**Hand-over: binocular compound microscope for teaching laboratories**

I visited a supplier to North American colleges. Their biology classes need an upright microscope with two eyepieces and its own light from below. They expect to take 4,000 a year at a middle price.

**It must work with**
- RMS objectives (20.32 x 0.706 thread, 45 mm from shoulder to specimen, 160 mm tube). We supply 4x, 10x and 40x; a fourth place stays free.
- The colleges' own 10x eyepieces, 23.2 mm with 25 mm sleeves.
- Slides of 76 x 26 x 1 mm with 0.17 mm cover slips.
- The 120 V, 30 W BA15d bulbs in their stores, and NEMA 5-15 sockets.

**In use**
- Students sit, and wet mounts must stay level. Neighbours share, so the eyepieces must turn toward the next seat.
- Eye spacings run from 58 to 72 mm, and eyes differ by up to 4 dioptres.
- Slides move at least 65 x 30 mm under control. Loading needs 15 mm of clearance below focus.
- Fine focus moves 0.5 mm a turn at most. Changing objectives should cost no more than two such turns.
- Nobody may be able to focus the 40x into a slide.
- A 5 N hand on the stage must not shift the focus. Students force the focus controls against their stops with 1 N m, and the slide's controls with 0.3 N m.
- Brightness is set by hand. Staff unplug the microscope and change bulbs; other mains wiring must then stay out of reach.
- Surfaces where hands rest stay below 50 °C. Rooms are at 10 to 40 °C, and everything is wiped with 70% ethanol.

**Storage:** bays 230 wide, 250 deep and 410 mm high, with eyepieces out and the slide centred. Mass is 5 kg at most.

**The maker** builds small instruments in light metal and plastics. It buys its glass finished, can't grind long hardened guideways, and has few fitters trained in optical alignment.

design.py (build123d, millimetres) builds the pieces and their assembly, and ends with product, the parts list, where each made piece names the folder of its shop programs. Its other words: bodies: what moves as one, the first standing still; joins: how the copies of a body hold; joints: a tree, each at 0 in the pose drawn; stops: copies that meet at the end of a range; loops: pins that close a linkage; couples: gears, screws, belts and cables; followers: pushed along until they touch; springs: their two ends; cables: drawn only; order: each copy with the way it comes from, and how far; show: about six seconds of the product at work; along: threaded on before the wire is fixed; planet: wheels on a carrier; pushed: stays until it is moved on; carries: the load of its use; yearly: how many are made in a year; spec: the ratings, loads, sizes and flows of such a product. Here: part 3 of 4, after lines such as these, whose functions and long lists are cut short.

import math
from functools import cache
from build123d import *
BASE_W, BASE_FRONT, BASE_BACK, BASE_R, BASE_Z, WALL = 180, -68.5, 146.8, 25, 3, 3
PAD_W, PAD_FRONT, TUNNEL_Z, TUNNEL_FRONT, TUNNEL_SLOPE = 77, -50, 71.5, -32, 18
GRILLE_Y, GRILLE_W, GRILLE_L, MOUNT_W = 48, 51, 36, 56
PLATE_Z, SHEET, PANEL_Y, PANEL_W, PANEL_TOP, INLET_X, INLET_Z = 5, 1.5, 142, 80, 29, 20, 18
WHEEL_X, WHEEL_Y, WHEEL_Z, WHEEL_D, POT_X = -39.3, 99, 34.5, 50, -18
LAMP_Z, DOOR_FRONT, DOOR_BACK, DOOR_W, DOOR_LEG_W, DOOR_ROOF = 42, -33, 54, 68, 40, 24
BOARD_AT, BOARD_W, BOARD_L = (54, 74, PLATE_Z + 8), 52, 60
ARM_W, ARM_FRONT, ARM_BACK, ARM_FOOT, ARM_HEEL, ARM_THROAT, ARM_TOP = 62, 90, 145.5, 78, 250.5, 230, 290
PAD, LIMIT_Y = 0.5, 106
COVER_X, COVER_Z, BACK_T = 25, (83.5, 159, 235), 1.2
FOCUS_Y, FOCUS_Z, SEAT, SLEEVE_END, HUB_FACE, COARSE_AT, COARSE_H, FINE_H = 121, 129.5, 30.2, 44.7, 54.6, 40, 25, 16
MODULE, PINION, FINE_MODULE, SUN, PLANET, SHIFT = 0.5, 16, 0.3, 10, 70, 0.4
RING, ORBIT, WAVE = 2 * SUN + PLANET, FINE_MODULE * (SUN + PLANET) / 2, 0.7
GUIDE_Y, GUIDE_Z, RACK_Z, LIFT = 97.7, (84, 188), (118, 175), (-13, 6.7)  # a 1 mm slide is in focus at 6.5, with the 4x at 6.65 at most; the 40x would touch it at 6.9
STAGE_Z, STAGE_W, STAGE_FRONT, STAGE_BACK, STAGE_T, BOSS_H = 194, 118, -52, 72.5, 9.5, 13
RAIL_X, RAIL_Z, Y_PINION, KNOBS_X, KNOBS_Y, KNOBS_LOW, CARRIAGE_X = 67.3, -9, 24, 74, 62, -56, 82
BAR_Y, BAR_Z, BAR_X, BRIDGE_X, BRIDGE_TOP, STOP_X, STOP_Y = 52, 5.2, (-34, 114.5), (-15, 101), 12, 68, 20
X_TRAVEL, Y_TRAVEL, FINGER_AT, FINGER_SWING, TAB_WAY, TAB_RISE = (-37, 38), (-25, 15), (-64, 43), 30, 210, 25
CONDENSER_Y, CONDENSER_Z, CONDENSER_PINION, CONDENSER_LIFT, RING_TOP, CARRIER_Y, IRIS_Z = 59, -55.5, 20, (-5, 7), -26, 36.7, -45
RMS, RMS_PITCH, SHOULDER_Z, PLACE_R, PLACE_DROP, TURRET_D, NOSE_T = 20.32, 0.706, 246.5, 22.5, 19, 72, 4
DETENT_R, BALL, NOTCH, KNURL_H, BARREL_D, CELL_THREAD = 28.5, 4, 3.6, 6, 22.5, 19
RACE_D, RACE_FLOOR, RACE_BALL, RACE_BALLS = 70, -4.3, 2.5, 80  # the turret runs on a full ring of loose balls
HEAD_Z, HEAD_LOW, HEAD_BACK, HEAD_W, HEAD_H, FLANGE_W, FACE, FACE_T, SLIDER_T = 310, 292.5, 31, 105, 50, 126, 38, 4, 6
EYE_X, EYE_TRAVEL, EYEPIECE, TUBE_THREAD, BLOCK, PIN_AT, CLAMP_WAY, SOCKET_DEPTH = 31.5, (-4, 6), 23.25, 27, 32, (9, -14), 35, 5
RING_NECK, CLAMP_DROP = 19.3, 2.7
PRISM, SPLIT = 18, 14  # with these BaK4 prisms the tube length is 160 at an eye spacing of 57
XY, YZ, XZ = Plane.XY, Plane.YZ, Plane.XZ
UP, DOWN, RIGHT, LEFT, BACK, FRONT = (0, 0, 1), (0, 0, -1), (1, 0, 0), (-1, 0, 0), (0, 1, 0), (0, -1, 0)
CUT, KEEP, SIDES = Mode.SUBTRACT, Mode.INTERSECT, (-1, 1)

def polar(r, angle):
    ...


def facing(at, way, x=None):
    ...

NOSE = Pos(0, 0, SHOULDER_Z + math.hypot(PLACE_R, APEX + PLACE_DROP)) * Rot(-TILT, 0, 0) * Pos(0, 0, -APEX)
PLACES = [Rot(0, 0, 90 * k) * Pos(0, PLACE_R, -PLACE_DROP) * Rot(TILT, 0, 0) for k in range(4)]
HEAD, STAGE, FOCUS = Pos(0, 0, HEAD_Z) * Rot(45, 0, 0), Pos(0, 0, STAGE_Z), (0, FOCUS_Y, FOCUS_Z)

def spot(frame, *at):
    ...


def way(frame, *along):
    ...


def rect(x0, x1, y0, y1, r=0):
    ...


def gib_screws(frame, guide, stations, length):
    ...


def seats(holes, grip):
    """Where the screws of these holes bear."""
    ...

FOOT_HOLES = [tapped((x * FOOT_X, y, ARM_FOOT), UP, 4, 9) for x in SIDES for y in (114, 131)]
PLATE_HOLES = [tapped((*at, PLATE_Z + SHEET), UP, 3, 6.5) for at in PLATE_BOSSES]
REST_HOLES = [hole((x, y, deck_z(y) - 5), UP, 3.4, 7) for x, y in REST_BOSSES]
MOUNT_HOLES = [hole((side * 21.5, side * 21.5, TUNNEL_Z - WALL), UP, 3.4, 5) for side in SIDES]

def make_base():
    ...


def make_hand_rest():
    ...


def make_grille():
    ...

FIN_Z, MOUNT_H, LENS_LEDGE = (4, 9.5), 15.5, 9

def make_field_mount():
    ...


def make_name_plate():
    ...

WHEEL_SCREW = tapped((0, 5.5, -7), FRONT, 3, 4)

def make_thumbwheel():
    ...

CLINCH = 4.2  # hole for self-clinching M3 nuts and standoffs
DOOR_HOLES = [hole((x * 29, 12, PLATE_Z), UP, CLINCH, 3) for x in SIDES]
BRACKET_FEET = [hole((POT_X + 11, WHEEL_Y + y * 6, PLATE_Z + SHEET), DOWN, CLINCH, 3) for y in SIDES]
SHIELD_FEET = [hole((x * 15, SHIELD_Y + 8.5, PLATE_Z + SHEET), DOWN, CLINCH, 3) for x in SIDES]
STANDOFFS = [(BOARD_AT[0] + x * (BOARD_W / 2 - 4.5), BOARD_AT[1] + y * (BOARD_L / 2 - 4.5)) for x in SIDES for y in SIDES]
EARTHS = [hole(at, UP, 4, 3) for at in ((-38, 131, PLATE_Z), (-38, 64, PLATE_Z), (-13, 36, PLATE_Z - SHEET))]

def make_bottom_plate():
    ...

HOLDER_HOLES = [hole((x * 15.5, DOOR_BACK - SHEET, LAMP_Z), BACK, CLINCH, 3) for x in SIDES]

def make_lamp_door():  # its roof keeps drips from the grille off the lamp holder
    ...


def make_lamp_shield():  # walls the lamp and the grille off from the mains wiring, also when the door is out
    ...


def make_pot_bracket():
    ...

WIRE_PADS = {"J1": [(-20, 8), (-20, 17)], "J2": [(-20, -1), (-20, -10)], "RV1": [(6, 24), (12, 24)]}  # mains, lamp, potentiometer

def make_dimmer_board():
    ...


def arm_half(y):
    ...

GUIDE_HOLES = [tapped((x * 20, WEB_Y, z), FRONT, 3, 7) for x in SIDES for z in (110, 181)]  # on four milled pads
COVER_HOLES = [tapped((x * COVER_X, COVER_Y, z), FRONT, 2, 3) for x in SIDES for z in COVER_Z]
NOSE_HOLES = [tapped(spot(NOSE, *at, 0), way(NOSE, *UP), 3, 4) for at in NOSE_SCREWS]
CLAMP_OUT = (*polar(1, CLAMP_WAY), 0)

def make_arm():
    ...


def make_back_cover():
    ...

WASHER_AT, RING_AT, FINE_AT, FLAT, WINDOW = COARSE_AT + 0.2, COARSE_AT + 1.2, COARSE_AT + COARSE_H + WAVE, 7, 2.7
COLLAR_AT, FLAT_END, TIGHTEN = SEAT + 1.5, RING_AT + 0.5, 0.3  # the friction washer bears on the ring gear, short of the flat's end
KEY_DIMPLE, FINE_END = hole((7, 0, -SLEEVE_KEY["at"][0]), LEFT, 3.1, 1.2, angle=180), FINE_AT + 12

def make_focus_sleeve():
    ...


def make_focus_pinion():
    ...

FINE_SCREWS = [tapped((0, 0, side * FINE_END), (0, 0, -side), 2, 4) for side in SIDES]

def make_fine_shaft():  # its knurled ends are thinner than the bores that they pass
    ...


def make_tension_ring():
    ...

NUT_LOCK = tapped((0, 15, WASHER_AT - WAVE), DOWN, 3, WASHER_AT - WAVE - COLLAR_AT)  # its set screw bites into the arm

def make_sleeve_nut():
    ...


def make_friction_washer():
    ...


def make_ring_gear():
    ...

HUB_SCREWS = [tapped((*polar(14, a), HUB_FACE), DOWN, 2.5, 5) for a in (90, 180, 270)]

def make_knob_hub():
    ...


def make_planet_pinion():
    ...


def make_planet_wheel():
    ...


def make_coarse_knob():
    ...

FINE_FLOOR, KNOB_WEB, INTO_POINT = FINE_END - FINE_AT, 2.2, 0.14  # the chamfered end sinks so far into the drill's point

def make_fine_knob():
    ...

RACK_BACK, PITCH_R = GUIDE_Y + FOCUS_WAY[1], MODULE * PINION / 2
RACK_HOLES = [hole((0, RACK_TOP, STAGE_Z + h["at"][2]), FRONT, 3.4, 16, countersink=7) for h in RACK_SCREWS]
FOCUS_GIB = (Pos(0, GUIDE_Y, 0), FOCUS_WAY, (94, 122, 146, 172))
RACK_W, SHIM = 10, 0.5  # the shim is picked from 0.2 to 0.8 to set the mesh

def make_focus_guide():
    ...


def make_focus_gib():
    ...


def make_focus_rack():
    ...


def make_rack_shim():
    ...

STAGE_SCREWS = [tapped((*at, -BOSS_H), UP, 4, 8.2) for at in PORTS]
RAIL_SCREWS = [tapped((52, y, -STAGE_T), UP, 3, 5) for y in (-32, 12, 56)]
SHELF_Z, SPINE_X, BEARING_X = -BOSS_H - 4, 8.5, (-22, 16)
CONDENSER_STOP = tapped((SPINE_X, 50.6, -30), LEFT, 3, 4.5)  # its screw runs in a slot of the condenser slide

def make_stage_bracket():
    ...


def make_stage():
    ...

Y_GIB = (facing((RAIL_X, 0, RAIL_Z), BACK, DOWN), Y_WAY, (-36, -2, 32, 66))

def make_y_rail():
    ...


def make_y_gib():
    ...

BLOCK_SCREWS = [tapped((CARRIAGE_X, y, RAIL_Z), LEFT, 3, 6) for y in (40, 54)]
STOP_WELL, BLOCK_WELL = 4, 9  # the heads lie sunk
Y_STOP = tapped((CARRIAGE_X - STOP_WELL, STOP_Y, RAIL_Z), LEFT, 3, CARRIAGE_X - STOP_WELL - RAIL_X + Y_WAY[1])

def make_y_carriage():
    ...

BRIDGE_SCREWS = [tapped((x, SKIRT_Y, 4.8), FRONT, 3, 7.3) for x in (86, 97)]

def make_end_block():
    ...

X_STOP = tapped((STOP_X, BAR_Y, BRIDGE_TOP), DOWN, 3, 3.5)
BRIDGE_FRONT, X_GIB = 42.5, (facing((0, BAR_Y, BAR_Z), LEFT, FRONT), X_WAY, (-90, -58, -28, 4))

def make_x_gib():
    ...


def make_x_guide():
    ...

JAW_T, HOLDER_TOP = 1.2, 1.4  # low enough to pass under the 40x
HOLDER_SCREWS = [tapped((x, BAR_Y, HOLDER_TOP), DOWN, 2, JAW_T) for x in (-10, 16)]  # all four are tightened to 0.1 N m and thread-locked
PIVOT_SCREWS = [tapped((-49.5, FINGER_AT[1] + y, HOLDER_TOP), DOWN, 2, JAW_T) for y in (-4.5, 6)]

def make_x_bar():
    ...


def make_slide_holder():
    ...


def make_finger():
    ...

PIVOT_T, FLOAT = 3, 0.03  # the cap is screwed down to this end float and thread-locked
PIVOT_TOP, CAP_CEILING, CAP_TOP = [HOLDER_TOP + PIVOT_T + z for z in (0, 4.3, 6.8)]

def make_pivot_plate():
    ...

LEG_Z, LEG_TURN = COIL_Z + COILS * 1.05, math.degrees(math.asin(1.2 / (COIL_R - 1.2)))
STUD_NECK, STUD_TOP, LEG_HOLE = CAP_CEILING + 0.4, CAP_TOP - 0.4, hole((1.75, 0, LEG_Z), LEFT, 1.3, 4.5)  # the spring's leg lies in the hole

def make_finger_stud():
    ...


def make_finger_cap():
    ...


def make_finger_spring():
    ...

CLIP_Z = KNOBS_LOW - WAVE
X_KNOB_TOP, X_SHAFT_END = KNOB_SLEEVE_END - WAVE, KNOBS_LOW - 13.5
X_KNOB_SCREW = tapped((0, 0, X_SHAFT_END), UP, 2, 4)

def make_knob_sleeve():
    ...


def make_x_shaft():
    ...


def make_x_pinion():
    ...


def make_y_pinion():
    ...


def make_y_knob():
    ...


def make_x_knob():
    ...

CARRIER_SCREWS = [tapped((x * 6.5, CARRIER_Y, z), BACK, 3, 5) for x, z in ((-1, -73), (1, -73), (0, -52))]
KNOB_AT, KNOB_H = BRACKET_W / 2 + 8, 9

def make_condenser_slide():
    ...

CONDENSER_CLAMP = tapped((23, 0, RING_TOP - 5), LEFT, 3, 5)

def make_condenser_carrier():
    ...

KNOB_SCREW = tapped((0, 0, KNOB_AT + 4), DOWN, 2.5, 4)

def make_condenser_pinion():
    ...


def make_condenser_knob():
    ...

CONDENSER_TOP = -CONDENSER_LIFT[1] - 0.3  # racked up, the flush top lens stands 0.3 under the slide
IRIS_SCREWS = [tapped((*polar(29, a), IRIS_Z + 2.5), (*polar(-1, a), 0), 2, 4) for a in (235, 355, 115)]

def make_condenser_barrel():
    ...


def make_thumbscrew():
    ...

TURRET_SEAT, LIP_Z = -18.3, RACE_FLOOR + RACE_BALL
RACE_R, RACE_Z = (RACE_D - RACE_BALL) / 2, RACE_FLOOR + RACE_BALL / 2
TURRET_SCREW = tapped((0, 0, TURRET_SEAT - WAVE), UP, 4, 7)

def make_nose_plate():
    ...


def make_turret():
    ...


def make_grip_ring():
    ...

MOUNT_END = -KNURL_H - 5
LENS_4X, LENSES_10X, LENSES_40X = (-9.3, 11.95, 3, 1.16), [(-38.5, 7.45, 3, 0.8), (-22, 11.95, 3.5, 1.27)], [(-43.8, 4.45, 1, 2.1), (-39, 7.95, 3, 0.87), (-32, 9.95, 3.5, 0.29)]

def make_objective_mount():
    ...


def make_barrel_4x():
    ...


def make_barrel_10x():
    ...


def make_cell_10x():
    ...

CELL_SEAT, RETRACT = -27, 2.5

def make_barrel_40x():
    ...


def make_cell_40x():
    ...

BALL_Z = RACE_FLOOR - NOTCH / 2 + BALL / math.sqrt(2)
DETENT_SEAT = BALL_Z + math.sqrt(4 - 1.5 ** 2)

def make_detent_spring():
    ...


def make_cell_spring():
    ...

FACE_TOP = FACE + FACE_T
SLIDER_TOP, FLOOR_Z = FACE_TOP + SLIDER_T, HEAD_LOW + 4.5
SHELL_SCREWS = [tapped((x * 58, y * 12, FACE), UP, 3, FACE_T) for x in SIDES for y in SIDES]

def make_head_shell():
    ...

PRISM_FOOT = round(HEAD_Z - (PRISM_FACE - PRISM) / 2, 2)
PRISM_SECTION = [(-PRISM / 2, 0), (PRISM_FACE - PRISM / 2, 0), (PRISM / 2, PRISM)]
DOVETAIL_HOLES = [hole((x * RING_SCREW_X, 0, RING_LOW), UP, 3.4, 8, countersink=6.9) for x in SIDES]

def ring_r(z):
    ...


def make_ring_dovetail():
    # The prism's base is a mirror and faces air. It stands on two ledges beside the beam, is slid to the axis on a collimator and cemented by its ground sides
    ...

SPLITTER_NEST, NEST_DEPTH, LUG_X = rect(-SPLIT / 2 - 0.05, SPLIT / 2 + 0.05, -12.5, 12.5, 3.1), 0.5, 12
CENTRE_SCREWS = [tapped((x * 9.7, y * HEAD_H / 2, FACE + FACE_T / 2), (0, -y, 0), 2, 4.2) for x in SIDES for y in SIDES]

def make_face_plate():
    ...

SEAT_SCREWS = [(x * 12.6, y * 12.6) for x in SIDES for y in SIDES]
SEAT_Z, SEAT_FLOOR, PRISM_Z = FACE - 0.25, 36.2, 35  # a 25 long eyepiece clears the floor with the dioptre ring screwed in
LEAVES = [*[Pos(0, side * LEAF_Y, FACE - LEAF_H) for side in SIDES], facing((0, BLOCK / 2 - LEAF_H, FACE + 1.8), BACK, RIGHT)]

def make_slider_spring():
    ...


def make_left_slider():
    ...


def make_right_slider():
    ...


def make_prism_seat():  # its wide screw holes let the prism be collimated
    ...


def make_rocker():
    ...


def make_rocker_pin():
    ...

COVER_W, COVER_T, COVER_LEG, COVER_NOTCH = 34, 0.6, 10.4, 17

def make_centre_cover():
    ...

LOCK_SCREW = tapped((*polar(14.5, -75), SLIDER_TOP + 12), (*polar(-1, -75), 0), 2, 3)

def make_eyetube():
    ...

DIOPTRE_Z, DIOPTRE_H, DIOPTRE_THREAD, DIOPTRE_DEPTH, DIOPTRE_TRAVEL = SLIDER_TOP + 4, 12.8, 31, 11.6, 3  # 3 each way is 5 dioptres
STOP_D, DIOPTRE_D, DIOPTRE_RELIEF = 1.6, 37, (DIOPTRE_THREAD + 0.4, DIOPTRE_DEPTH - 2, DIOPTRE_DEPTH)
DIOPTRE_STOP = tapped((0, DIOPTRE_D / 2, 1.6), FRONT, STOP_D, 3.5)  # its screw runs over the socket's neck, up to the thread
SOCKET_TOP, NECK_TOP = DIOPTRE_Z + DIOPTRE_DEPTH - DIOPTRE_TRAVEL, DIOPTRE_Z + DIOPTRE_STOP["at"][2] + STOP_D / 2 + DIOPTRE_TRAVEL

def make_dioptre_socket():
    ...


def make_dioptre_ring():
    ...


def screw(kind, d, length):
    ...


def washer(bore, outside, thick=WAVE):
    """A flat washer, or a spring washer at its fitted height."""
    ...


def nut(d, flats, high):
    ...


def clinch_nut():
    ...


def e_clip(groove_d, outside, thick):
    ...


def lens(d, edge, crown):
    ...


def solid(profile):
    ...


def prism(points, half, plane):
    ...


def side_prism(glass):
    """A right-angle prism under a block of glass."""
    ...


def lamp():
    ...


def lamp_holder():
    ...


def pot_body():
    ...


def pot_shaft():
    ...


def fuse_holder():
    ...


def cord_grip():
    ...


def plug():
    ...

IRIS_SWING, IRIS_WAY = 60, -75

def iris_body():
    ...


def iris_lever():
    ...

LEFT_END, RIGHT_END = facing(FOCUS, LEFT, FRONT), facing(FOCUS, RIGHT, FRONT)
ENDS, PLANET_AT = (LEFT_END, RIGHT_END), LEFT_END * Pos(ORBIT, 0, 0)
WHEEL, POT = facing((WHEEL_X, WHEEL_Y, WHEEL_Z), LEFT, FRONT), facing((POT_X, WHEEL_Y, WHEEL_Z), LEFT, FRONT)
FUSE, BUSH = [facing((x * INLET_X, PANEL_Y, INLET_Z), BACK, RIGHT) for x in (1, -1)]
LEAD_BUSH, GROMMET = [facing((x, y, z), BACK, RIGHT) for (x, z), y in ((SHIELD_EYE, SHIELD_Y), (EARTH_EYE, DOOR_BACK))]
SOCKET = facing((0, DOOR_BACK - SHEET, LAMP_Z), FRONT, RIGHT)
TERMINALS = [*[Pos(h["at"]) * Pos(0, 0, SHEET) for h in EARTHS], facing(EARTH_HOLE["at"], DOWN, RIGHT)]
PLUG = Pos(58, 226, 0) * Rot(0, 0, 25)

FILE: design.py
KNOBS, PIVOT = STAGE * Pos(KNOBS_X, KNOBS_Y, 0), STAGE * Pos(*FINGER_AT, 0)
CRANK = STAGE * facing((0, CONDENSER_Y, CONDENSER_Z), LEFT, FRONT)
FOUR, TEN, FORTY = NOSE * PLACES[0], NOSE * PLACES[1], NOSE * PLACES[3]
EYES = HEAD * Pos(-EYE_X, 0, 0) * Rot(0, 0, 180), HEAD * Pos(EYE_X, 0, 0)
CLAMP = facing((*polar(ring_r(ARM_TOP - CLAMP_DROP - 0.6), CLAMP_WAY), ARM_TOP - CLAMP_DROP), CLAMP_OUT)
FLIP = Rot(180, 0, 0)

if __name__ == "__main__":
    pan2x4, pan2x5, pan3x5, pan3x6, pan3x8 = [screw("pan", *size) for size in ((2, 4), (2, 5), (3, 5), (3, 6), (3, 8))]
    pan2x6, set3x6 = screw("pan", 2, 6), screw("set", 3, 6)
    cap3x10, wave4, wave8, thumbscrew = screw("cap", 3, 10), washer(4.3, 9), washer(8.4, 14), make_thumbscrew()
    hub, coarse, fine, mount, seat = make_knob_hub(), make_coarse_knob(), make_fine_knob(), make_objective_mount(), make_prism_seat()
    copies = lambda piece, places, frame=Pos(): [frame * place * piece for place in places]
    seated = lambda z, *sizes: Pos(0, 0, z) * lens(*sizes)
    assembly = Compound(children=[
        Pos() * make_base(),  # Base-1
        Pos() * make_hand_rest(),  # Hand rest-1
        *copies(screw("pan", 2.9, 13), seats(REST_HOLES, 0)),  # Rest screw
        Pos(0, GRILLE_Y, TUNNEL_Z - 1.5) * make_grille(),  # Grille-1
        Pos(0, 0, TUNNEL_Z) * make_field_mount(),  # Field mount-1
        *copies(screw("pan", 2.9, 9.5), seats(MOUNT_HOLES, 0)),  # Mount screw
        Pos(0, 0, TUNNEL_Z + LENS_LEDGE) * lens(38.4, 2, 5),  # Field lens-1
        Pos(0, TUNNEL_FRONT, TUNNEL_Z) * Rot(90 - TUNNEL_SLOPE, 0, 0) * Pos(0, -21, 0) * make_name_plate(),  # Name plate-1
        Pos() * make_bottom_plate(),  # Bottom plate-1
        *copies(pan3x8, seats(PLATE_HOLES, SHEET)),  # Plate screw
        *copies(solid([(0, 0), (7, 0), (5.9, -5), (0, -5)]), [Pos(x * 60, y, PLATE_Z) for x in SIDES for y in (-52, 124)]),  # Foot
        Pos() * make_lamp_door(),  # Lamp door-1
        *copies(clinch_nut(), [place * FLIP for place in seats(DOOR_HOLES + BRACKET_FEET + SHIELD_FEET + HOLDER_HOLES, -SHEET)]),  # Clinch nut
        *copies(pan3x5, seats(DOOR_HOLES, SHEET)),  # Door screw
        GROMMET * solid([(1.2, -SHEET - 1), (3.3, -SHEET - 1), (3.3, -SHEET), (2.5, -SHEET), (2.5, 0), (3.3, 0), (3.3, 1), (1.2, 1)]),  # Grommet-1
        SOCKET * lamp_holder(),  # Lamp holder-1
        *copies(pan3x6, seats(HOLDER_HOLES, 2.5)),  # Lamp holder screw
        facing((0, 0, LAMP_Z), BACK, RIGHT) * lamp(),  # Lamp-1
        Pos() * make_lamp_shield(),  # Lamp shield-1
        *copies(pan3x5, seats(SHIELD_FEET, SHEET)),  # Shield screw
        Pos(POT_X + SHEET, WHEEL_Y, PLATE_Z + SHEET) * Rot(0, 0, 180) * make_pot_bracket(),  # Pot bracket-1
        *copies(pan3x5, seats(BRACKET_FEET, SHEET)),  # Pot bracket screw
        POT * pot_body(),  # Potentiometer-1
        POT * pot_shaft(),  # Potentiometer shaft-1
        POT * Pos(0, 0, SHEET) * nut(7, 10, 2),  # Pot nut-1
        WHEEL * make_thumbwheel(),  # Thumbwheel-1
        *copies(screw("set", 3, 4), seats([WHEEL_SCREW], 0), WHEEL),  # Thumbwheel screw
        *copies(washer(3, CLINCH, 8), [Pos(*at, PLATE_Z) for at in STANDOFFS]),  # Standoff
        Pos(BOARD_AT) * make_dimmer_board(),  # Dimmer board-1
        *copies(pan3x6, [Pos(*at, BOARD_AT[2] + 1.6) for at in STANDOFFS]),  # Board screw
        *copies(solid(rect(0, 2, 0, 10)), [Pos(h["at"]) for h in EARTHS]),  # Earth stud
        *copies(washer(4.3, 8, 0.5), TERMINALS),  # Earth lock washer
        *copies(washer(4.3, 9, 0.8), [place * Pos(0, 0, 0.5) for place in TERMINALS]),  # Earth tag
        *copies(nut(4, 7, 3.2), [place * Pos(0, 0, 1.3) for place in TERMINALS[:3]]),  # Earth nut
        TERMINALS[3] * Pos(0, 0, 1.3) * screw("pan", 4, 8),  # Earth screw-1
        FUSE * fuse_holder(),  # Fuse holder-1
        FUSE * Pos(0, 0, -SHEET - 3) * nut(12, 14, 3),  # Panel nut-1
        *copies(cord_grip(), (BUSH, LEAD_BUSH)),  # Cord grip
        PLUG * plug(),  # Mains plug-1
        Pos() * make_arm(),  # Arm-1
        *copies(screw("cap", 4, 10), seats(FOOT_HOLES, WALL)),  # Arm screw
        XZ.offset(-ARM_BACK).location * make_back_cover(),  # Back cover-1
        *copies(pan2x4, seats(COVER_HOLES, BACK_T)),  # Cover screw
        LEFT_END * make_focus_sleeve(),  # Focus sleeve-1
        *copies(set3x6, seats([KEY_DIMPLE], 6 - KEY_DIMPLE["depth"]), LEFT_END),  # Sleeve key screw
        LEFT_END * make_tension_ring(),  # Tension ring-1
        LEFT_END * Pos(0, 0, WASHER_AT - WAVE) * washer(17, 30),  # Tension spring-1
        LEFT_END * Pos(0, 0, WASHER_AT) * make_friction_washer(),  # Friction washer-1
        LEFT_END * Pos(0, 0, RING_AT) * make_ring_gear(),  # Ring gear-1
        RIGHT_END * make_sleeve_nut(),  # Sleeve nut-1
        *copies(screw("set", 3, 8), seats([NUT_LOCK], arm_half(FOCUS_Y) + 8 - NUT_LOCK["at"][2]), RIGHT_END),  # Nut lock screw
        LEFT_END * make_focus_pinion(),  # Focus pinion-1
        *copies(hub, ENDS),  # Knob hub
        PLANET_AT * make_planet_pinion(),  # Planet pinion-1
        PLANET_AT * Pos(0, 0, HUB_FACE + 0.2) * Rot(0, 0, 180 / PLANET) * make_planet_wheel(),  # Planet wheel-1
        LEFT_END * make_fine_shaft(),  # Fine shaft-1
        *copies(coarse, [end * Pos(0, 0, COARSE_AT) for end in ENDS]),  # Coarse knob
        *copies(screw("pan", 2.5, 6), [end * place for end in ENDS for place in seats(HUB_SCREWS, 2)]),  # Coarse knob screw
        *copies(wave4, [end * Pos(0, 0, FINE_AT - WAVE) for end in ENDS]),  # Fine drag washer
        *copies(fine, [end * Pos(0, 0, FINE_AT) for end in ENDS]),  # Fine knob
        *copies(pan2x6, seats(FINE_SCREWS[::-1], KNOB_WEB), LEFT_END),  # Fine knob screw
        Pos() * make_focus_guide(),  # Focus guide-1
        FOCUS_GIB[0] * make_focus_gib(),  # Focus gib-1
        *copies(screw("set", 2, 8), gib_screws(*FOCUS_GIB, 8)),  # Focus gib screw
        Pos(0, LIMIT_Y, RACK_Z[1] + LIFT[1] + 6) * set3x6,  # Limit screw-1
        *copies(cap3x10, seats(GUIDE_HOLES, WALL)),  # Guide screw
        XZ.offset(-RACK_BACK - SHIM).location * make_rack_shim(),  # Rack shim-1
        Pos() * make_focus_rack(),  # Focus rack-1
        *copies(screw("sunk", 3, 20), seats(RACK_HOLES, -0.14)),  # Rack screw
        STAGE * make_stage_bracket(),  # Stage bracket-1
        STAGE * make_stage(),  # Stage-1
        *copies(screw("cap", 4, 10), seats(STAGE_SCREWS, -BOSS_H - SHELF_Z), STAGE),  # Stage screw
        STAGE * make_y_rail(),  # Y rail-1
        *copies(cap3x10, seats(RAIL_SCREWS, 5), STAGE),  # Rail screw
        STAGE * Y_GIB[0] * make_y_gib(),  # Y gib-1
        *copies(screw("set", 2, 6), gib_screws(*Y_GIB, 6), STAGE),  # Y gib screw
        STAGE * make_y_carriage(),  # Y carriage-1
        *copies(screw("cap", 3, 16), seats([Y_STOP], 0), STAGE),  # Y stop screw
        STAGE * make_end_block(),  # End block-1
        *copies(screw("cap", 3, 16), seats(BLOCK_SCREWS, BRIDGE_X[1] - CARRIAGE_X - BLOCK_WELL), STAGE),  # Block screw
        STAGE * make_x_guide(),  # X guide-1
        STAGE * X_GIB[0] * make_x_gib(),  # X gib-1
        *copies(screw("set", 2, 4), gib_screws(*X_GIB, 4), STAGE),  # X gib screw
        *copies(pan3x8, seats(BRIDGE_SCREWS, 2.5), STAGE),  # X guide screw
        *copies(pan3x5, seats([X_STOP], 0), STAGE),  # X stop screw
        KNOBS * make_knob_sleeve(),  # Knob sleeve-1
        KNOBS * Rot(0, 0, 180) * make_y_pinion(),  # Y pinion-1
        KNOBS * Pos(0, 0, KNOBS_LOW) * make_y_knob(),  # Y knob-1
        KNOBS * Pos(0, 0, CLIP_Z) * wave8,  # Y drag washer-1
        KNOBS * Pos(0, 0, CLIP_Z - 0.9) * e_clip(7, 14, 0.9),  # Y clip-1
        KNOBS * make_x_shaft(),  # X shaft-1
        KNOBS * Rot(0, 0, -90) * make_x_pinion(),  # X pinion-1
        KNOBS * Pos(0, 0, X_KNOB_TOP) * washer(5.3, 9),  # X drag washer-1
        KNOBS * Pos(0, 0, KNOBS_LOW - 0.5) * FLIP * make_x_knob(),  # X knob-1
        *copies(pan2x6, seats([X_KNOB_SCREW], KNOB_WEB), KNOBS),  # X knob screw
        STAGE * make_x_bar(),  # X bar-1
        STAGE * make_slide_holder(),  # Slide holder-1
        *copies(screw("cap", 2, 6), seats(HOLDER_SCREWS, 4.9), STAGE),  # Holder screw
        PIVOT * Pos(0, 0, HOLDER_TOP) * make_pivot_plate(),  # Pivot plate-1
        *copies(screw("sunk", 2, 4), seats(PIVOT_SCREWS, PIVOT_T - 0.15), STAGE),  # Pivot screw
        PIVOT * Pos(0, 0, HOLDER_TOP - JAW_T) * make_finger(),  # Finger-1
        PIVOT * Rot(0, 0, -LEG_TURN) * make_finger_stud(),  # Finger stud-1
        PIVOT * make_finger_spring(),  # Finger spring-1
        PIVOT * make_finger_cap(),  # Finger cap-1
        CRANK * make_condenser_pinion(),  # Condenser pinion-1
        CRANK * Pos(0, 0, -BEARING_X[1] - WAVE) * washer(6.4, 14),  # Condenser drag washer-1
        CRANK * Pos(0, 0, -BEARING_X[1] - WAVE - 0.7) * e_clip(5, 11, 0.7),  # Condenser clip-1
        CRANK * Pos(0, 0, KNOB_AT) * make_condenser_knob(),  # Condenser knob-1
        *copies(screw("pan", 2.5, 6), seats([KNOB_SCREW], 2), CRANK),  # Condenser knob screw
        STAGE * make_condenser_slide(),  # Condenser slide-1
        *copies(pan3x6, seats([CONDENSER_STOP], 0), STAGE),  # Condenser stop screw
        STAGE * make_condenser_carrier(),  # Condenser carrier-1
        *copies(screw("pan", 3, 10), seats(CARRIER_SCREWS, 5), STAGE),  # Carrier screw
        STAGE * make_condenser_barrel(),  # Condenser barrel-1
        STAGE * Pos(0, 0, CONDENSER_TOP) * FLIP * lens(12.9, 2, 5),  # Condenser top lens-1
        STAGE * Pos(0, 0, -26) * FLIP * lens(30.9, 2, 9),  # Condenser lower lens-1
        STAGE * Pos(0, 0, IRIS_Z) * iris_body(),  # Iris-1
        STAGE * Pos(0, 0, IRIS_Z) * Rot(0, 0, IRIS_WAY) * iris_lever(),  # Iris lever-1
        *copies(pan2x5, seats(IRIS_SCREWS, 0.98), STAGE),  # Iris screw
        CLAMP * thumbscrew,  # Thumbscrew-1
        STAGE * facing((36.95 / 2, 0, RING_TOP - 5), RIGHT) * thumbscrew,  # Thumbscrew-2
        NOSE * make_nose_plate(),  # Nose plate-1
        *copies(screw("sunk", 3, 8), seats(NOSE_HOLES, NOSE_T - 0.14)),  # Nose screw
        NOSE * Pos(0, DETENT_R, DETENT_SEAT) * make_detent_spring(),  # Detent spring-1
        NOSE * Pos(0, DETENT_R, BALL_Z) * Sphere(BALL / 2),  # Detent ball-1
        NOSE * make_turret(),  # Turret-1
        *copies(Sphere(RACE_BALL / 2), [Pos(*polar(RACE_R, 360 * k / RACE_BALLS), RACE_Z) for k in range(RACE_BALLS)], NOSE),  # Race ball
        NOSE * Pos(0, 0, -NOSE_T - 11.2) * make_grip_ring(),  # Grip ring-1
        NOSE * Pos(0, 0, TURRET_SEAT - WAVE) * wave8,  # Turret spring-1
        NOSE * Pos(0, 0, TURRET_SEAT - WAVE - 1) * washer(4.3, 12, 1),  # Turret washer-1
        *copies(screw("button", 4, 8), seats([TURRET_SCREW], 1), NOSE),  # Turret screw
        *copies(mount, (FOUR, TEN, FORTY)),  # Objective mount
        FOUR * make_barrel_4x(),  # Barrel 4x-1
        FOUR * seated(*LENS_4X),  # Lens 4x-1
        TEN * make_barrel_10x(),  # Barrel 10x-1
        TEN * make_cell_10x(),  # Cell 10x-1
        TEN * seated(*LENSES_10X[0]),  # Front lens 10x-1
        TEN * seated(*LENSES_10X[1]),  # Back lens 10x-1
        FORTY * make_barrel_40x(),  # Barrel 40x-1
        FORTY * make_cell_40x(),  # Cell 40x-1
        FORTY * seated(*LENSES_40X[0]),  # Front lens 40x-1
        FORTY * seated(*LENSES_40X[1]),  # Middle lens 40x-1
        FORTY * seated(*LENSES_40X[2]),  # Back lens 40x-1
        FORTY * Pos(0, 0, CELL_SEAT + 1.5) * make_cell_spring(),  # Cell spring-1
        HEAD * make_head_shell(),  # Head shell-1
        Pos() * make_ring_dovetail(),  # Ring dovetail-1
        *copies(screw("sunk", 3, 12), seats(DOVETAIL_HOLES, -0.09)),  # Dovetail screw
        Pos(0, 0, PRISM_FOOT) * prism(PRISM_SECTION, PRISM / 2, YZ),  # Inclining prism-1
        HEAD * prism(rect(-SPLIT / 2, SPLIT / 2, PRISM_Z - PRISM / 2 - 1.5 * SPLIT, FACE + NEST_DEPTH), PRISM / 2, XZ),  # Beam splitter-1
        HEAD * make_face_plate(),  # Face plate-1
        *copies(cap3x10, seats(SHELL_SCREWS, 6.5), HEAD),  # Face screw
        HEAD * Pos(0, 0, FACE_TOP) * Rot(0, 0, math.degrees(math.atan2(*PIN_AT[::-1]))) * make_rocker(),  # Rocker-1
        HEAD * Pos(0, 0, FACE_TOP + 1) * wave4,  # Rocker spring-1
        HEAD * make_rocker_pin(),  # Rocker pin-1
        EYES[0] * make_left_slider(),  # Left slider-1
        EYES[1] * make_right_slider(),  # Right slider-1
        *copies(make_slider_spring(), [eye * place for eye in EYES for place in LEAVES]),  # Slider spring
        *copies(seat, EYES),  # Prism seat

        *copies(pan2x6, [eye * Pos(*at, PRISM_Z) * FLIP for eye in EYES for at in SEAT_SCREWS]),  # Seat screw
        EYES[0] * Pos(0, 0, PRISM_Z) * side_prism(0),  # Left prism-1
        EYES[1] * Pos(0, 0, PRISM_Z) * side_prism(SPLIT),  # Right prism-1
        HEAD * make_centre_cover(),  # Centre cover-1
        *copies(pan2x5, seats(CENTRE_SCREWS, COVER_T), HEAD),  # Centre screw
        EYES[1] * make_eyetube(),  # Eyetube-1
        *copies(pan2x4, seats([LOCK_SCREW], 1.1), EYES[1]),  # Eyepiece screw
        EYES[0] * make_dioptre_socket(),  # Dioptre socket-1
        EYES[0] * Pos(0, 0, DIOPTRE_Z) * make_dioptre_ring(),  # Dioptre ring-1
        *copies(screw("set", STOP_D, 3), seats([DIOPTRE_STOP], -0.55), EYES[0] * Pos(0, 0, DIOPTRE_Z)),  # Dioptre stop screw
    ])


# ---------------------------------------------------------------- product

def each(name, count):
    return [f"{name}-{k + 1}" for k in range(count)]


def one(*names):
    return [f"{name}-1" for name in names]


def thread(male, d, pitch, start, end):
    return {"male": male, "d": d, "pitch": pitch, "from": [0, 0, start], "to": [0, 0, end]}


def joint(name, kind, on, moves, at, axis, span=None, **more):
    return {"name": name, "type": kind, "on": on, "moves": moves, "at": at, "axis": axis, **({"range": span} if span else {}), **more}


def put(copies, come, travel, **more):
    return {"put": one(copies) if isinstance(copies, str) else copies, "from": come, "travel": travel, **more}


def group(name, steps_, come=None, travel=0, **more):
    return [{"group": name, "steps": steps_}, {"put": [f"@{name}"], **({"from": come, "travel": travel} if come else {}), **more}]


def first(name):
    return {"put": one(name)}


def roll(teeth):
    """Millimetres of rack for a degree of its pinion."""
    return math.pi * MODULE * teeth / 360


def turns(travel, ratio):
    return sorted(round(t / ratio, 2) for t in travel)


CREAM, BLACK, JET = "#d5d3c4 paint", "#26272a paint", "#202123 plastic"
MADE = {
    ("aluminium A380", CREAM): ["Base", "Arm", "Head shell"],
    ("aluminium A380", BLACK): ["Stage", "Stage bracket", "Condenser carrier", "Left slider", "Right slider"],
    ("aluminium 6061-T6", CREAM): ["Tension ring", "Sleeve nut", "Ring dovetail"],
    ("aluminium 6061-T6", "#1e1f21 anodised"): ["Condenser barrel", "Eyetube", "Dioptre socket", "Dioptre ring", "Face plate", "Pivot plate", "Barrel 4x", "Barrel 10x", "Barrel 40x"],
    ("aluminium 6063-T6", "#1e1f21 anodised"): ["Focus guide", "Y rail", "Y carriage", "End block", "X guide", "X bar", "Condenser slide"],
    ("aluminium 6061-T6", "aluminium"): ["Finger cap", "Knob hub"],
    ("aluminium 5052-H32", BLACK): ["Name plate", "Centre cover"],
    ("brass C360", "brass"): ["Focus sleeve", "Focus rack", "Planet wheel", "Knob sleeve", "X pinion", "Y pinion", "Rocker pin", "Focus gib", "Y gib", "X gib"],
    ("brass C360", "chrome"): ["Turret", "Objective mount", "Cell 10x", "Cell 40x"],
    ("brass C260", "brass"): ["Friction washer", "Rack shim"],
    ("stainless steel 303", "stainless steel"): ["Planet pinion", "X shaft", "Condenser pinion"],
    ("steel C45", "blackened steel"): ["Focus pinion"],
    ("alloy steel 42CrMo4", "blackened steel"): ["Fine shaft"],
    ("alloy steel 42CrMo4", "chrome"): ["Thumbscrew"],
    ("aluminium 6061-T6", "#b9bbbd anodised"): ["Nose plate"],
    ("stainless steel 304", "stainless steel"): ["Slide holder", "Finger", "Finger stud", "Rocker"],
    ("spring steel", "steel"): ["Finger spring", "Detent spring", "Cell spring"],
    ("stainless spring steel 301", "stainless steel"): ["Slider spring"],
    ("steel DC01", CREAM): ["Bottom plate", "Back cover"],
    ("galvanised steel DX51D", "zinc steel"): ["Pot bracket", "Lamp shield", "Lamp door"],
    ("ABS", JET): ["Hand rest", "Thumbwheel", "Coarse knob", "Fine knob", "X knob", "Y knob", "Condenser knob", "Grip ring"],
    ("PBT-GF30 V0", JET): ["Field mount", "Prism seat"],
    ("PBT-GF30 V0", "#d5d0bb plastic"): ["Grille"],
    ("acetal (POM)", "white plastic"): ["Ring gear"],
    ("FR4", "green"): ["Dimmer board"],
}
STANDARD = {
    "TAPPING 2.9x13": ["Rest screw"], "TAPPING 2.9x9.5": ["Mount screw"], "ISO7045 M3x8": ["Plate screw", "X guide screw"], "ISO7045 M3x5": ["Door screw", "Pot bracket screw", "Shield screw", "X stop screw"],
    "ISO7045 M3x6": ["Lamp holder screw", "Board screw", "Condenser stop screw"], "ISO7045 M2x4": ["Cover screw", "Eyepiece screw"], "ISO7045 M2x5": ["Centre screw", "Iris screw"], "ISO7045 M4x8": ["Earth screw"],
    "ISO7045 M2.5x6": ["Coarse knob screw", "Condenser knob screw"], "ISO4762 M4x10": ["Arm screw", "Stage screw"],
    "ISO4762 M3x10": ["Guide screw", "Rail screw", "Face screw"], "ISO7045 M3x10": ["Carrier screw"], "ISO10642 M3x20": ["Rack screw"], "ISO4762 M3x16": ["Y stop screw", "Block screw"],
    "ISO4762 M2x6": ["Holder screw"], "ISO4026 M3x8": ["Nut lock screw"], "ISO4026 M3x4": ["Thumbwheel screw"], "ISO10642 M2x4": ["Pivot screw"], "ISO10642 M3x8": ["Nose screw"], "ISO10642 M3x12": ["Dovetail screw"],
    "ISO7380 M4x8": ["Turret screw"], "ISO4032 M4": ["Earth nut"], "STUD M4x10": ["Earth stud"], "STANDOFF M3x8": ["Standoff"], "FOOT 14x5": ["Foot"],
    "DIN6799 7": ["Y clip"], "DIN6799 5": ["Condenser clip"], "BALL 4": ["Detent ball"], "CLINCH M3": ["Clinch nut"], "BALL 2.5": ["Race ball"], "ISO7045 M2x6": ["Fine knob screw", "X knob screw", "Seat screw"],
    "ISO4026 M3x6": ["Sleeve key screw", "Limit screw"], "ISO4026 M2x8": ["Focus gib screw"], "ISO4026 M2x6": ["Y gib screw"], "ISO4026 M2x4": ["X gib screw"], "ISO4026 M1.6x3": ["Dioptre stop screw"],
}
OPTICS = {
    "Field lens": "frosted collector lens 38", "Condenser top lens": "condenser lens 13, NA 1.25", "Condenser lower lens": "condenser lens 31", "Lens 4x": "achromat lens 12, f 31",
    "Front lens 10x": "achromat lens 7.5", "Back lens 10x": "achromat lens 12", "Front lens 40x": "front lens 4.5", "Middle lens 40x": "achromat lens 8", "Back lens 40x": "achromat lens 10",
    "Inclining prism": "Schmidt roof prism, BaK4, 45 degrees, aperture 14",
    "Beam splitter": "binocular beam splitter prism 14",  # a half mirror sends light to the right, and a full one 14 higher to the left
    "Left prism": "right-angle prism 18", "Right prism": "right-angle prism 18 on a glass block 14",
}
SPRING_WASHERS = {
    "Tension spring": (3, "17 x 30 x 0.3", 1.15, 70), "Y drag washer": (1, "8.4 x 14 x 0.3", 1.4, 30), "Turret spring": (1, "8.4 x 14 x 0.3", 1.4, 30),
    "Condenser drag washer": (1, "6.4 x 14 x 0.3", 1.35, 37), "X drag washer": (1, "5.3 x 9 x 0.2", 1.15, 14), "Fine drag washer": (1, "4.3 x 9 x 0.15", 1.2, 8),
    "Rocker spring": (1, "4.3 x 9 x 0.15", 1.2, 8),
}
POT_NAME, IRIS_NAME = "potentiometer 250k 10% with mains switch 250 V 2 A", "iris diaphragm 2 to 30 with lever and filter seat"
UNITS = {
    "Lamp": {"bought": "lamp bulb S11 BA15d 120 V 30 W", "finish": "clear", "material": "glass", "grams": 12},
    "Lamp holder": {"bought": "ceramic lamp holder BA15d 250 V with potted silicone leads", "finish": "white", "material": "porcelain", "grams": 22},
    "Potentiometer": {"bought": POT_NAME, "finish": "zinc steel", "grams": 12, "threads": [thread(True, 7, 0.75, 0, 7)]},
    "Potentiometer shaft": {"bought": POT_NAME, "finish": "white plastic", "material": "PA6", "grams": 1},
    "Pot nut": {"bought": "panel nut M7 x 0.75", "finish": "zinc steel", "grams": 1, "threads": [thread(False, 7, 0.75, 0, 2)]},
    "Fuse holder": {"bought": "panel fuse holder with fuse 5 x 20, 1 A 250 V", "finish": JET, "material": "PA6", "grams": 7, "threads": [thread(True, 12, 1, 0, -10)]},
    "Cord grip": {"bought": "snap-in strain relief bush for a 12.7 x 11.2 double-D hole", "finish": JET, "material": "PA6", "grams": 2},
    "Grommet": {"bought": "grommet for a 5 hole", "finish": "black rubber", "material": "silicone"},
    "Panel nut": {"bought": "panel nut M12 x 1", "finish": JET, "material": "PA6", "grams": 1, "threads": [thread(False, 12, 1, 0, 3)]},
    "Mains plug": {"bought": "mains plug NEMA 5-15P on its cord", "finish": "#8e9295 plastic", "material": "PVC", "grams": 25},
    "Earth tag": {"bought": "ring terminal M4", "finish": "tin", "material": "brass"},
    "Earth lock washer": {"bought": "toothed lock washer DIN 6797 M4", "finish": "zinc steel"},
    "Turret washer": {"bought": "large washer ISO 7093 M4", "finish": "stainless steel", "grams": 1},
    "Iris": {"bought": IRIS_NAME, "finish": "blackened steel", "material": "aluminium", "grams": 20},
    "Iris lever": {"bought": IRIS_NAME, "finish": "blackened steel", "material": "aluminium", "grams": 6},
}
THREADS = {
    "Focus sleeve": [thread(True, 16, 1, SEAT, WASHER_AT - WAVE + TIGHTEN), thread(True, 14, 1, -SLEEVE_END, -31.5)],
    "Tension ring": [thread(False, 16, 1, COLLAR_AT, WASHER_AT - WAVE)], "Sleeve nut": [thread(False, 14, 1, SEAT, WASHER_AT - WAVE)],
    "Finger stud": [thread(True, 4, 0.35, STUD_TOP, STUD_NECK)], "Finger cap": [thread(False, 4, 0.35, CAP_CEILING, CAP_TOP)],
    "Thumbscrew": [thread(True, 3, 0.5, 0, 18)],
    "Objective mount": [thread(True, RMS, RMS_PITCH, 4.5, 1.3), thread(True, CELL_THREAD, 0.5, MOUNT_END, -KNURL_H - 1)],
    "Barrel 4x": [thread(False, CELL_THREAD, 0.5, -KNURL_H, MOUNT_END - 1.5)], "Barrel 40x": [thread(False, CELL_THREAD, 0.5, -KNURL_H, MOUNT_END - 1.5)],
    "Barrel 10x": [thread(False, CELL_THREAD, 0.5, -KNURL_H, MOUNT_END - 1.5), thread(False, CELL_THREAD, 0.5, -29.5, -23.5)],
    "Cell 10x": [thread(True, CELL_THREAD, 0.5, -25, -28.5)],
    "Turret": [{**thread(False, RMS, RMS_PITCH, 0, 0), "from": spot(place, 0, 0, 0), "to": spot(place, 0, 0, 5.7)} for place in PLACES],
    "Arm": [{**thread(False, 3, 0.5, 0, 0), "from": (*polar(33, CLAMP_WAY), ARM_TOP - CLAMP_DROP), "to": (*polar(25, CLAMP_WAY), ARM_TOP - CLAMP_DROP)}],
    "Condenser carrier": [{**thread(False, 3, 0.5, 0, 0), "from": CONDENSER_CLAMP["at"], "to": (18.5, 0, RING_TOP - 5)}],
    **{name: [thread(False, TUBE_THREAD, 0.75, SLIDER_TOP, SEAT_Z)] for name in ("Left slider", "Right slider")},
    "Eyetube": [thread(True, TUBE_THREAD, 0.75, SLIDER_TOP - 8, SLIDER_TOP - 1.3)],
    "Dioptre socket": [thread(True, TUBE_THREAD, 0.75, SLIDER_TOP - 8, SLIDER_TOP - 1.3), thread(True, DIOPTRE_THREAD, 1, SOCKET_TOP, NECK_TOP)],
    "Dioptre ring": [thread(False, DIOPTRE_THREAD, 1, 0, DIOPTRE_DEPTH - 1.5)],
}
PIECES = {
    **{name: {"folder": name.lower().replace(" ", "_"), "material": material, "finish": finish, **({"threads": THREADS[name]} if name in THREADS else {})}
       for (material, finish), names in MADE.items() for name in names},
    **{name: {"bought": size} for size, names in STANDARD.items() for name in names},
    **{name: {"bought": kind, "finish": "clear", "material": "glass"} for name, kind in OPTICS.items()},
    **{name: {"bought": f"{waves}-wave spring washer {size}, free height {free}, {force} N at {WAVE}", "finish": "stainless steel", "material": "stainless spring steel 301"}
       for name, (waves, size, free, force) in SPRING_WASHERS.items()},
    **UNITS,
}
for name in ("Objective mount", "Cell 10x", "Cell 40x", "Ring dovetail", "Head shell"):
    PIECES[name]["inside"] = BLACK  # matt, against stray light
PIECES["Turret"]["inside"] = "brass"
PIECES["Pivot screw"]["finish"], PIECES["Fine knob screw"]["finish"] = "zinc steel", "blackened steel"
PIECES["Finger stud"]["set"] = PIECES["Slider spring"]["flexible"] = True

EYE_WAY, NOSE_UP = way(HEAD, *UP), way(NOSE, *UP)
NOSE_DOWN, EYE_DOWN = way(NOSE, *DOWN), way(HEAD, *DOWN)
FINE_RATIO = 1 + PLANET / SUN * RING / SUN  # the friction washer holds the ring gear, so the knob hub creeps round after the fine knob


def core(colour, *ends):
    return {"d": 1.8, "finish": f"{colour} plastic", "through": [["frame", at, along] for at, along in ends]}


def on_board(name, pin):
    return Vector(BOARD_AT) + Vector(*WIRE_PADS[name][pin], 1.6), DOWN


def through_shield(x, z, along):
    return [(Vector(spot(LEAD_BUSH, 0, 0, end)) + (x, 0, z), along) for end in (-7, 4)[::along[1]]]


def tag(k):
    return spot(TERMINALS[k], 4.5, 0, 1.3)


def earthing(k, come, fastener):
    return [put([name], come, 12) for name in (f"Earth lock washer-{k}", f"Earth tag-{k}", fastener)]


def objective(name, place, steps_):
    return group(name, steps_, way(place, *DOWN), 10)


def slider_steps(k):
    *under, side = each("Slider spring", 3 * k)[-3:]
    return [put(("Left slider", "Right slider")[k - 1], EYE_WAY, 15), put([side], EYE_DOWN, 6), put(under, EYE_DOWN, 6), put([f"Prism seat-{k}"], EYE_DOWN, 10), put(each("Seat screw", 4 * k)[-4:], EYE_DOWN, 12),
            put(("Left prism", "Right prism")[k - 1], EYE_DOWN, 10)]


def act(words, name, start, end, grip, at, by, curve, hold="Base-1"):
    return {"act": words, "joint": name, "from": start, "to": end, "grip": grip, "at": at, "hold": hold, "by": by, "curve": curve, "source": "worked"}


CORD_IN = (spot(BUSH, 0, 0, -7), FRONT)
CORD_LOOPS = [["frame", Vector(52, 240, 3.1 + 0.9 * k) + Vector(polar(50 - k, -90 * k)), (*polar(1, -90 * k - 90), 0)] for k in range(2, 11)]
FOCUS_STEPS = [
    *group("sleeve", [first("Focus sleeve"), *[put(name, RIGHT, 95) for name in ("Ring gear", "Friction washer", "Tension spring", "Tension ring")]], LEFT, 85),
    put("Sleeve key screw", FRONT, 10), put("Sleeve nut", RIGHT, 20), put("Nut lock screw", RIGHT, 12), put("Focus pinion", LEFT, 110),
    # The planet wheel is pressed on over an anvil; the fine shaft slips past it off centre
    *group("carrier", [first("Knob hub"), put("Planet pinion", RIGHT, 16), put("Planet wheel", LEFT, 8), {"put": one("Fine shaft"), "path": [(0, 1, 0), (40, 0, 0)]}], LEFT, 140), put(["Knob hub-2"], RIGHT, 35),
    *[step for k, out in enumerate((LEFT, RIGHT)) for step in (put([f"Coarse knob-{k + 1}"], out, 40), put(each("Coarse knob screw", 6)[3 * k:3 * k + 3], out, 25),
                                                              *[put([f"{name}-{k + 1}"], out, 15) for name in ("Fine drag washer", "Fine knob", "Fine knob screw")])],
]
NOSE_STEPS = [
    put("Nose plate", NOSE_DOWN, 15), put(each("Nose screw", 3), NOSE_DOWN, 25), put("Detent spring", NOSE_DOWN, 15), put("Detent ball", NOSE_DOWN, 8),
    *group("turret", [first("Turret"), put("Grip ring", NOSE_DOWN, 22), *[put(each("Race ball", RACE_BALLS)[k::2], NOSE_UP, 5) for k in (0, 1)]], NOSE_DOWN, 20),
    *[put(name, NOSE_DOWN, 15) for name in ("Turret spring", "Turret washer", "Turret screw")],
    *objective("4x", FOUR, [first("Objective mount"), put("Lens 4x", UP, 20), put("Barrel 4x", DOWN, 10)]),
    *objective("10x", TEN, [first("Cell 10x"), *[put(name, way(TEN, *UP), 25) for name in ("Front lens 10x", "Back lens 10x", "Barrel 10x", ["Objective mount-2"])]]),
    *objective("40x", FORTY, [first("Cell 40x"), *[put(f"{at} lens 40x", way(FORTY, *UP), 35) for at in ("Front", "Middle", "Back")], put("Barrel 40x", way(FORTY, *DOWN), 45),
                              *[put(name, way(FORTY, *UP), 25) for name in ("Cell spring", ["Objective mount-3"])]]),
]
HOLDER_STEPS = [
    first("X bar"), put("Slide holder", DOWN, 10), put(each("Holder screw", 2), UP, 12), put("X guide", RIGHT, 135), put("X gib", RIGHT, 120), put(each("X gib screw", 4), FRONT, 6),
    put("X stop screw", UP, 8), put("Pivot plate", UP, 15), put(each("Pivot screw", 2), UP, 10),
    *group("stud", [first("Finger stud"), {"put": one("Finger spring"), "path": [(*polar(3.7, -LEG_TURN), 0), (0, 0, 10)]}], UP, 12), put("Finger", DOWN, 14), put("Finger cap", UP, 10),
]
STAGE_STEPS = [
    first("Stage bracket"), put("Focus guide", UP, 110), put("Focus gib", UP, 110), put(each("Focus gib screw", 4), RIGHT, 12), put("Limit screw", UP, 8),
    put("Rack shim", BACK, 15), put("Focus rack", BACK, 15), put(each("Rack screw", 2), BACK, 20), put("Stage", UP, 10), put(each("Stage screw", 4), DOWN, 15),
    put("Condenser slide", DOWN, 55), put("Condenser stop screw", RIGHT, 10), put("Condenser pinion", LEFT, 55), put("Condenser drag washer", RIGHT, 8), put("Condenser clip", BACK, 12),
    put("Condenser knob", LEFT, 12), put("Condenser knob screw", LEFT, 10), put("Condenser carrier", FRONT, 100), put(each("Carrier screw", 3), FRONT, 15),
    *group("condenser", [first("Condenser barrel"), put("Condenser top lens", UP, 10), put("Condenser lower lens", DOWN, 25), put(one("Iris", "Iris lever"), DOWN, 10),
                         *[put([name], -Vector(h["along"]), 8) for name, h in zip(each("Iris screw", 3), IRIS_SCREWS)]], DOWN, 45),
    put(["Thumbscrew-2"], RIGHT, 10), put("Y rail", RIGHT, 20), put(each("Rail screw", 3), DOWN, 15), put("Y carriage", BACK, 100),
    put("Y gib", FRONT, 125), put(each("Y gib screw", 4), DOWN, 8), put("Y stop screw", RIGHT, 25),
    put("End block", RIGHT, 10), put(each("Block screw", 2), RIGHT, 30), put("Knob sleeve", UP, 65), put("Y pinion", DOWN, 45), put("Y knob", DOWN, 38), put("Y drag washer", DOWN, 8), put("Y clip", LEFT, 15),
    *group("x shaft", [first("X shaft"), put("X pinion", UP, 8)], UP, 80), put("X drag washer", DOWN, 15), put("X knob", DOWN, 18), put("X knob screw", DOWN, 8),
    *group("holder", HOLDER_STEPS, UP, 15), put(each("X guide screw", 2), BACK, 12),
]
HEAD_STEPS = [
    first("Head shell"), put("Ring dovetail", DOWN, 16), put(each("Dovetail screw", 2), DOWN, 15), put("Inclining prism", EYE_WAY, 65),
    *group("face", [first("Face plate"), put("Rocker", EYE_WAY, 5), put("Rocker spring", EYE_WAY, 5), put("Rocker pin", EYE_WAY, 10), put("Beam splitter", EYE_DOWN, 10),
                    *slider_steps(1), *slider_steps(2), put("Centre cover", EYE_WAY, 15),
                    *[put([name], way(HEAD, *-Vector(h["along"])), 8) for name, h in zip(each("Centre screw", 4), CENTRE_SCREWS)]], EYE_WAY, 40),
    put(each("Face screw", 4), EYE_DOWN, 25), put("Eyetube", EYE_WAY, 12), put("Eyepiece screw", way(HEAD, *-Vector(LOCK_SCREW["along"])), 6),
    put("Dioptre socket", EYE_WAY, 12), put("Dioptre ring", EYE_WAY, 12), put("Dioptre stop screw", way(EYES[0], *-Vector(DIOPTRE_STOP["along"])), 6),
]
BOTTOM_STEPS = [
    first("Bottom plate"), put([*each("Standoff", 4), *each("Earth stud", 2), *each("Clinch nut", 6)[2:]], DOWN, 14), put(each("Clinch nut", 2), UP, 5), put(each("Foot", 4), DOWN, 5),
    *group("shield", [first("Lamp shield"), put(["Cord grip-2"], BACK, 10)], UP, 10), put(each("Shield screw", 2), UP, 8),
    put("Pot bracket", UP, 10), put(each("Pot bracket screw", 2), UP, 8), put(one("Potentiometer", "Potentiometer shaft"), RIGHT, 30), put("Pot nut", LEFT, 28), put("Thumbwheel", LEFT, 20), put("Thumbwheel screw", UP, 6),
    put("Dimmer board", UP, 10), put(each("Board screw", 4), UP, 10), put(one("Fuse holder", "Cord grip"), BACK, 35), put("Panel nut", FRONT, 32),
    *earthing(1, UP, "Earth nut-1"), *earthing(2, UP, "Earth nut-2"),
]
product = {
    "name": "Binocular microscope",
    "yearly": 4000,
    "pieces": PIECES,
    "bodies": {
        "frame": one("Base"),
        "dimmer": one("Thumbwheel", "Thumbwheel screw", "Potentiometer shaft"),
        "coarse": [*one("Focus pinion"), *each("Knob hub", 2), *each("Coarse knob", 2), *each("Coarse knob screw", 6), *each("Fine drag washer", 2)],
        "fine": [*one("Fine shaft"), *each("Fine knob", 2), *each("Fine knob screw", 2)],
        "planet": one("Planet pinion", "Planet wheel"),
        "ring": one("Ring gear"),
        "tension": one("Tension ring"),
        "stage": [*one("Stage", "Stage bracket", "Rack shim", "Focus rack", "Y rail", "Y gib", "Condenser drag washer", "Condenser stop screw"), *each("Y gib screw", 4),
                  *each("Rack screw", 2), *each("Stage screw", 4), *each("Rail screw", 3)],
        "carriage": [*one("Y carriage", "Y stop screw", "End block", "X guide", "X gib", "X stop screw", "Knob sleeve", "Y drag washer", "Y clip", "X drag washer"),
                     *each("X gib screw", 4), *each("Block screw", 2), *each("X guide screw", 2)],
        "y knob": one("Y pinion", "Y knob"),
        "x knob": one("X shaft", "X pinion", "X knob", "X knob screw"),
        "holder": [*one("X bar", "Slide holder", "Pivot plate", "Finger spring"), *each("Holder screw", 2), *each("Pivot screw", 2)],
        "finger": one("Finger", "Finger stud", "Finger cap"),
        "condenser knob": one("Condenser pinion", "Condenser clip", "Condenser knob", "Condenser knob screw"),
        "condenser": [*one("Condenser slide", "Condenser carrier", "Condenser barrel", "Condenser top lens", "Condenser lower lens", "Iris"), "Thumbscrew-2", *each("Carrier screw", 3), *each("Iris screw", 3)],
        "iris": one("Iris lever"),
        "turret": [*one("Turret", "Grip ring", "Barrel 4x", "Lens 4x", "Barrel 10x", "Cell 10x", "Front lens 10x", "Back lens 10x", "Barrel 40x", "Cell spring"), *each("Objective mount", 3)],
        "ball": one("Detent ball"),
        "tip": one("Cell 40x", "Front lens 40x", "Middle lens 40x", "Back lens 40x"),
        "clamp": one("Thumbscrew"),
        "head": [*one("Head shell", "Ring dovetail", "Inclining prism", "Beam splitter", "Face plate", "Rocker spring", "Rocker pin", "Centre cover"), *each("Dovetail screw", 2), *each("Face screw", 4), *each("Centre screw", 4)],
        "rocker": one("Rocker"),
        "left eye": [*one("Left slider", "Prism seat", "Left prism", "Dioptre socket"), *each("Seat screw", 4), *each("Slider spring", 3)],
        "right eye": ["Prism seat-2", *one("Right slider", "Right prism", "Eyetube", "Eyepiece screw"), *each("Seat screw", 8)[4:], *each("Slider spring", 6)[3:]],
        "dioptre": one("Dioptre ring", "Dioptre stop screw"),
    },
    "joins": [
        # Grille and field lens lie on ledges in heat-proof silicone; the dioptre socket is bonded in its thread; the feet are self-adhesive
        *[[a, b, "glue"] for a, b in (one("Grille", "Base"), one("Name plate", "Base"), one("Field lens", "Field mount"), one("Grip ring", "Turret"), one("Lens 4x", "Objective mount"),
                                      one("Front lens 10x", "Cell 10x"), one("Back lens 10x", "Cell 10x"), *[one(f"{at} lens 40x", "Cell 40x") for at in ("Front", "Middle", "Back")],
                                      one("Condenser top lens", "Condenser barrel"), one("Condenser lower lens", "Condenser barrel"), one("Inclining prism", "Ring dovetail"),
                                      one("Beam splitter", "Face plate"), one("Dioptre socket", "Left slider"), *zip(one("Left prism", "Right prism"), each("Prism seat", 2)),
                                      *[(foot, "Bottom plate-1") for foot in each("Foot", 4)])],
        # Standoffs, studs and nuts are clinched into the sheet; hubs and knobs sit on knurls
        *[[a, b, "press"] for a, b in (*[(stud, "Bottom plate-1") for stud in (*each("Standoff", 4), *each("Earth stud", 2), *each("Clinch nut", 6))],
                                       *[(stud, "Lamp door-1") for stud in ("Earth stud-3", *each("Clinch nut", 8)[6:])],
                                       *[(hub, "Focus pinion-1") for hub in each("Knob hub", 2)], *[(knob, "Fine shaft-1") for knob in each("Fine knob", 2)],
                                       one("Planet wheel", "Planet pinion"), one("Knob sleeve", "Y carriage"), one("Y knob", "Y pinion"), one("X knob", "X shaft"), one("X pinion", "X shaft"),
                                       one("Condenser knob", "Condenser pinion"), one("Rocker pin", "Face plate"))],
        [*one("Finger stud", "Finger"), "stake"], [*one("Cord grip", "Bottom plate"), "snap"], ["Cord grip-2", "Lamp shield-1", "snap"], [*one("Grommet", "Lamp door"), "snap"],
        [*one("Lamp", "Lamp holder"), "snap"],  # a bayonet, held by the holder's sprung contacts
    ],
    "joints": [
        joint("dimmer", "hinge", "frame", "dimmer", WHEEL.position, LEFT, [-200, 70], holds_by=one("Potentiometer", "Potentiometer shaft")),
        # In coarse focus the whole train turns and the ring gear slips on its friction washer; in fine focus the ring stands, and hub, pinion and stage creep on by 0.39 a turn
        joint("coarse", "hinge", "frame", "ring", FOCUS, LEFT, turns(LIFT, roll(PINION)), holds_by=one("Friction washer", "Ring gear")),
        joint("creep", "hinge", "ring", "coarse", FOCUS, LEFT),
        joint("fine", "hinge", "coarse", "fine", FOCUS, LEFT, holds_by=one("Fine drag washer", "Fine knob")),
        joint("planet", "hinge", "coarse", "planet", PLANET_AT.position, LEFT),
        joint("tension", "screw", "frame", "tension", FOCUS, LEFT, [-250, 360 * TIGHTEN], pitch=1, holds_by=one("Tension spring", "Tension ring")),  # from the arm to the thread's end
        joint("lift", "slide", "frame", "stage", (0, RACK_BACK, FOCUS_Z), UP, LIFT),
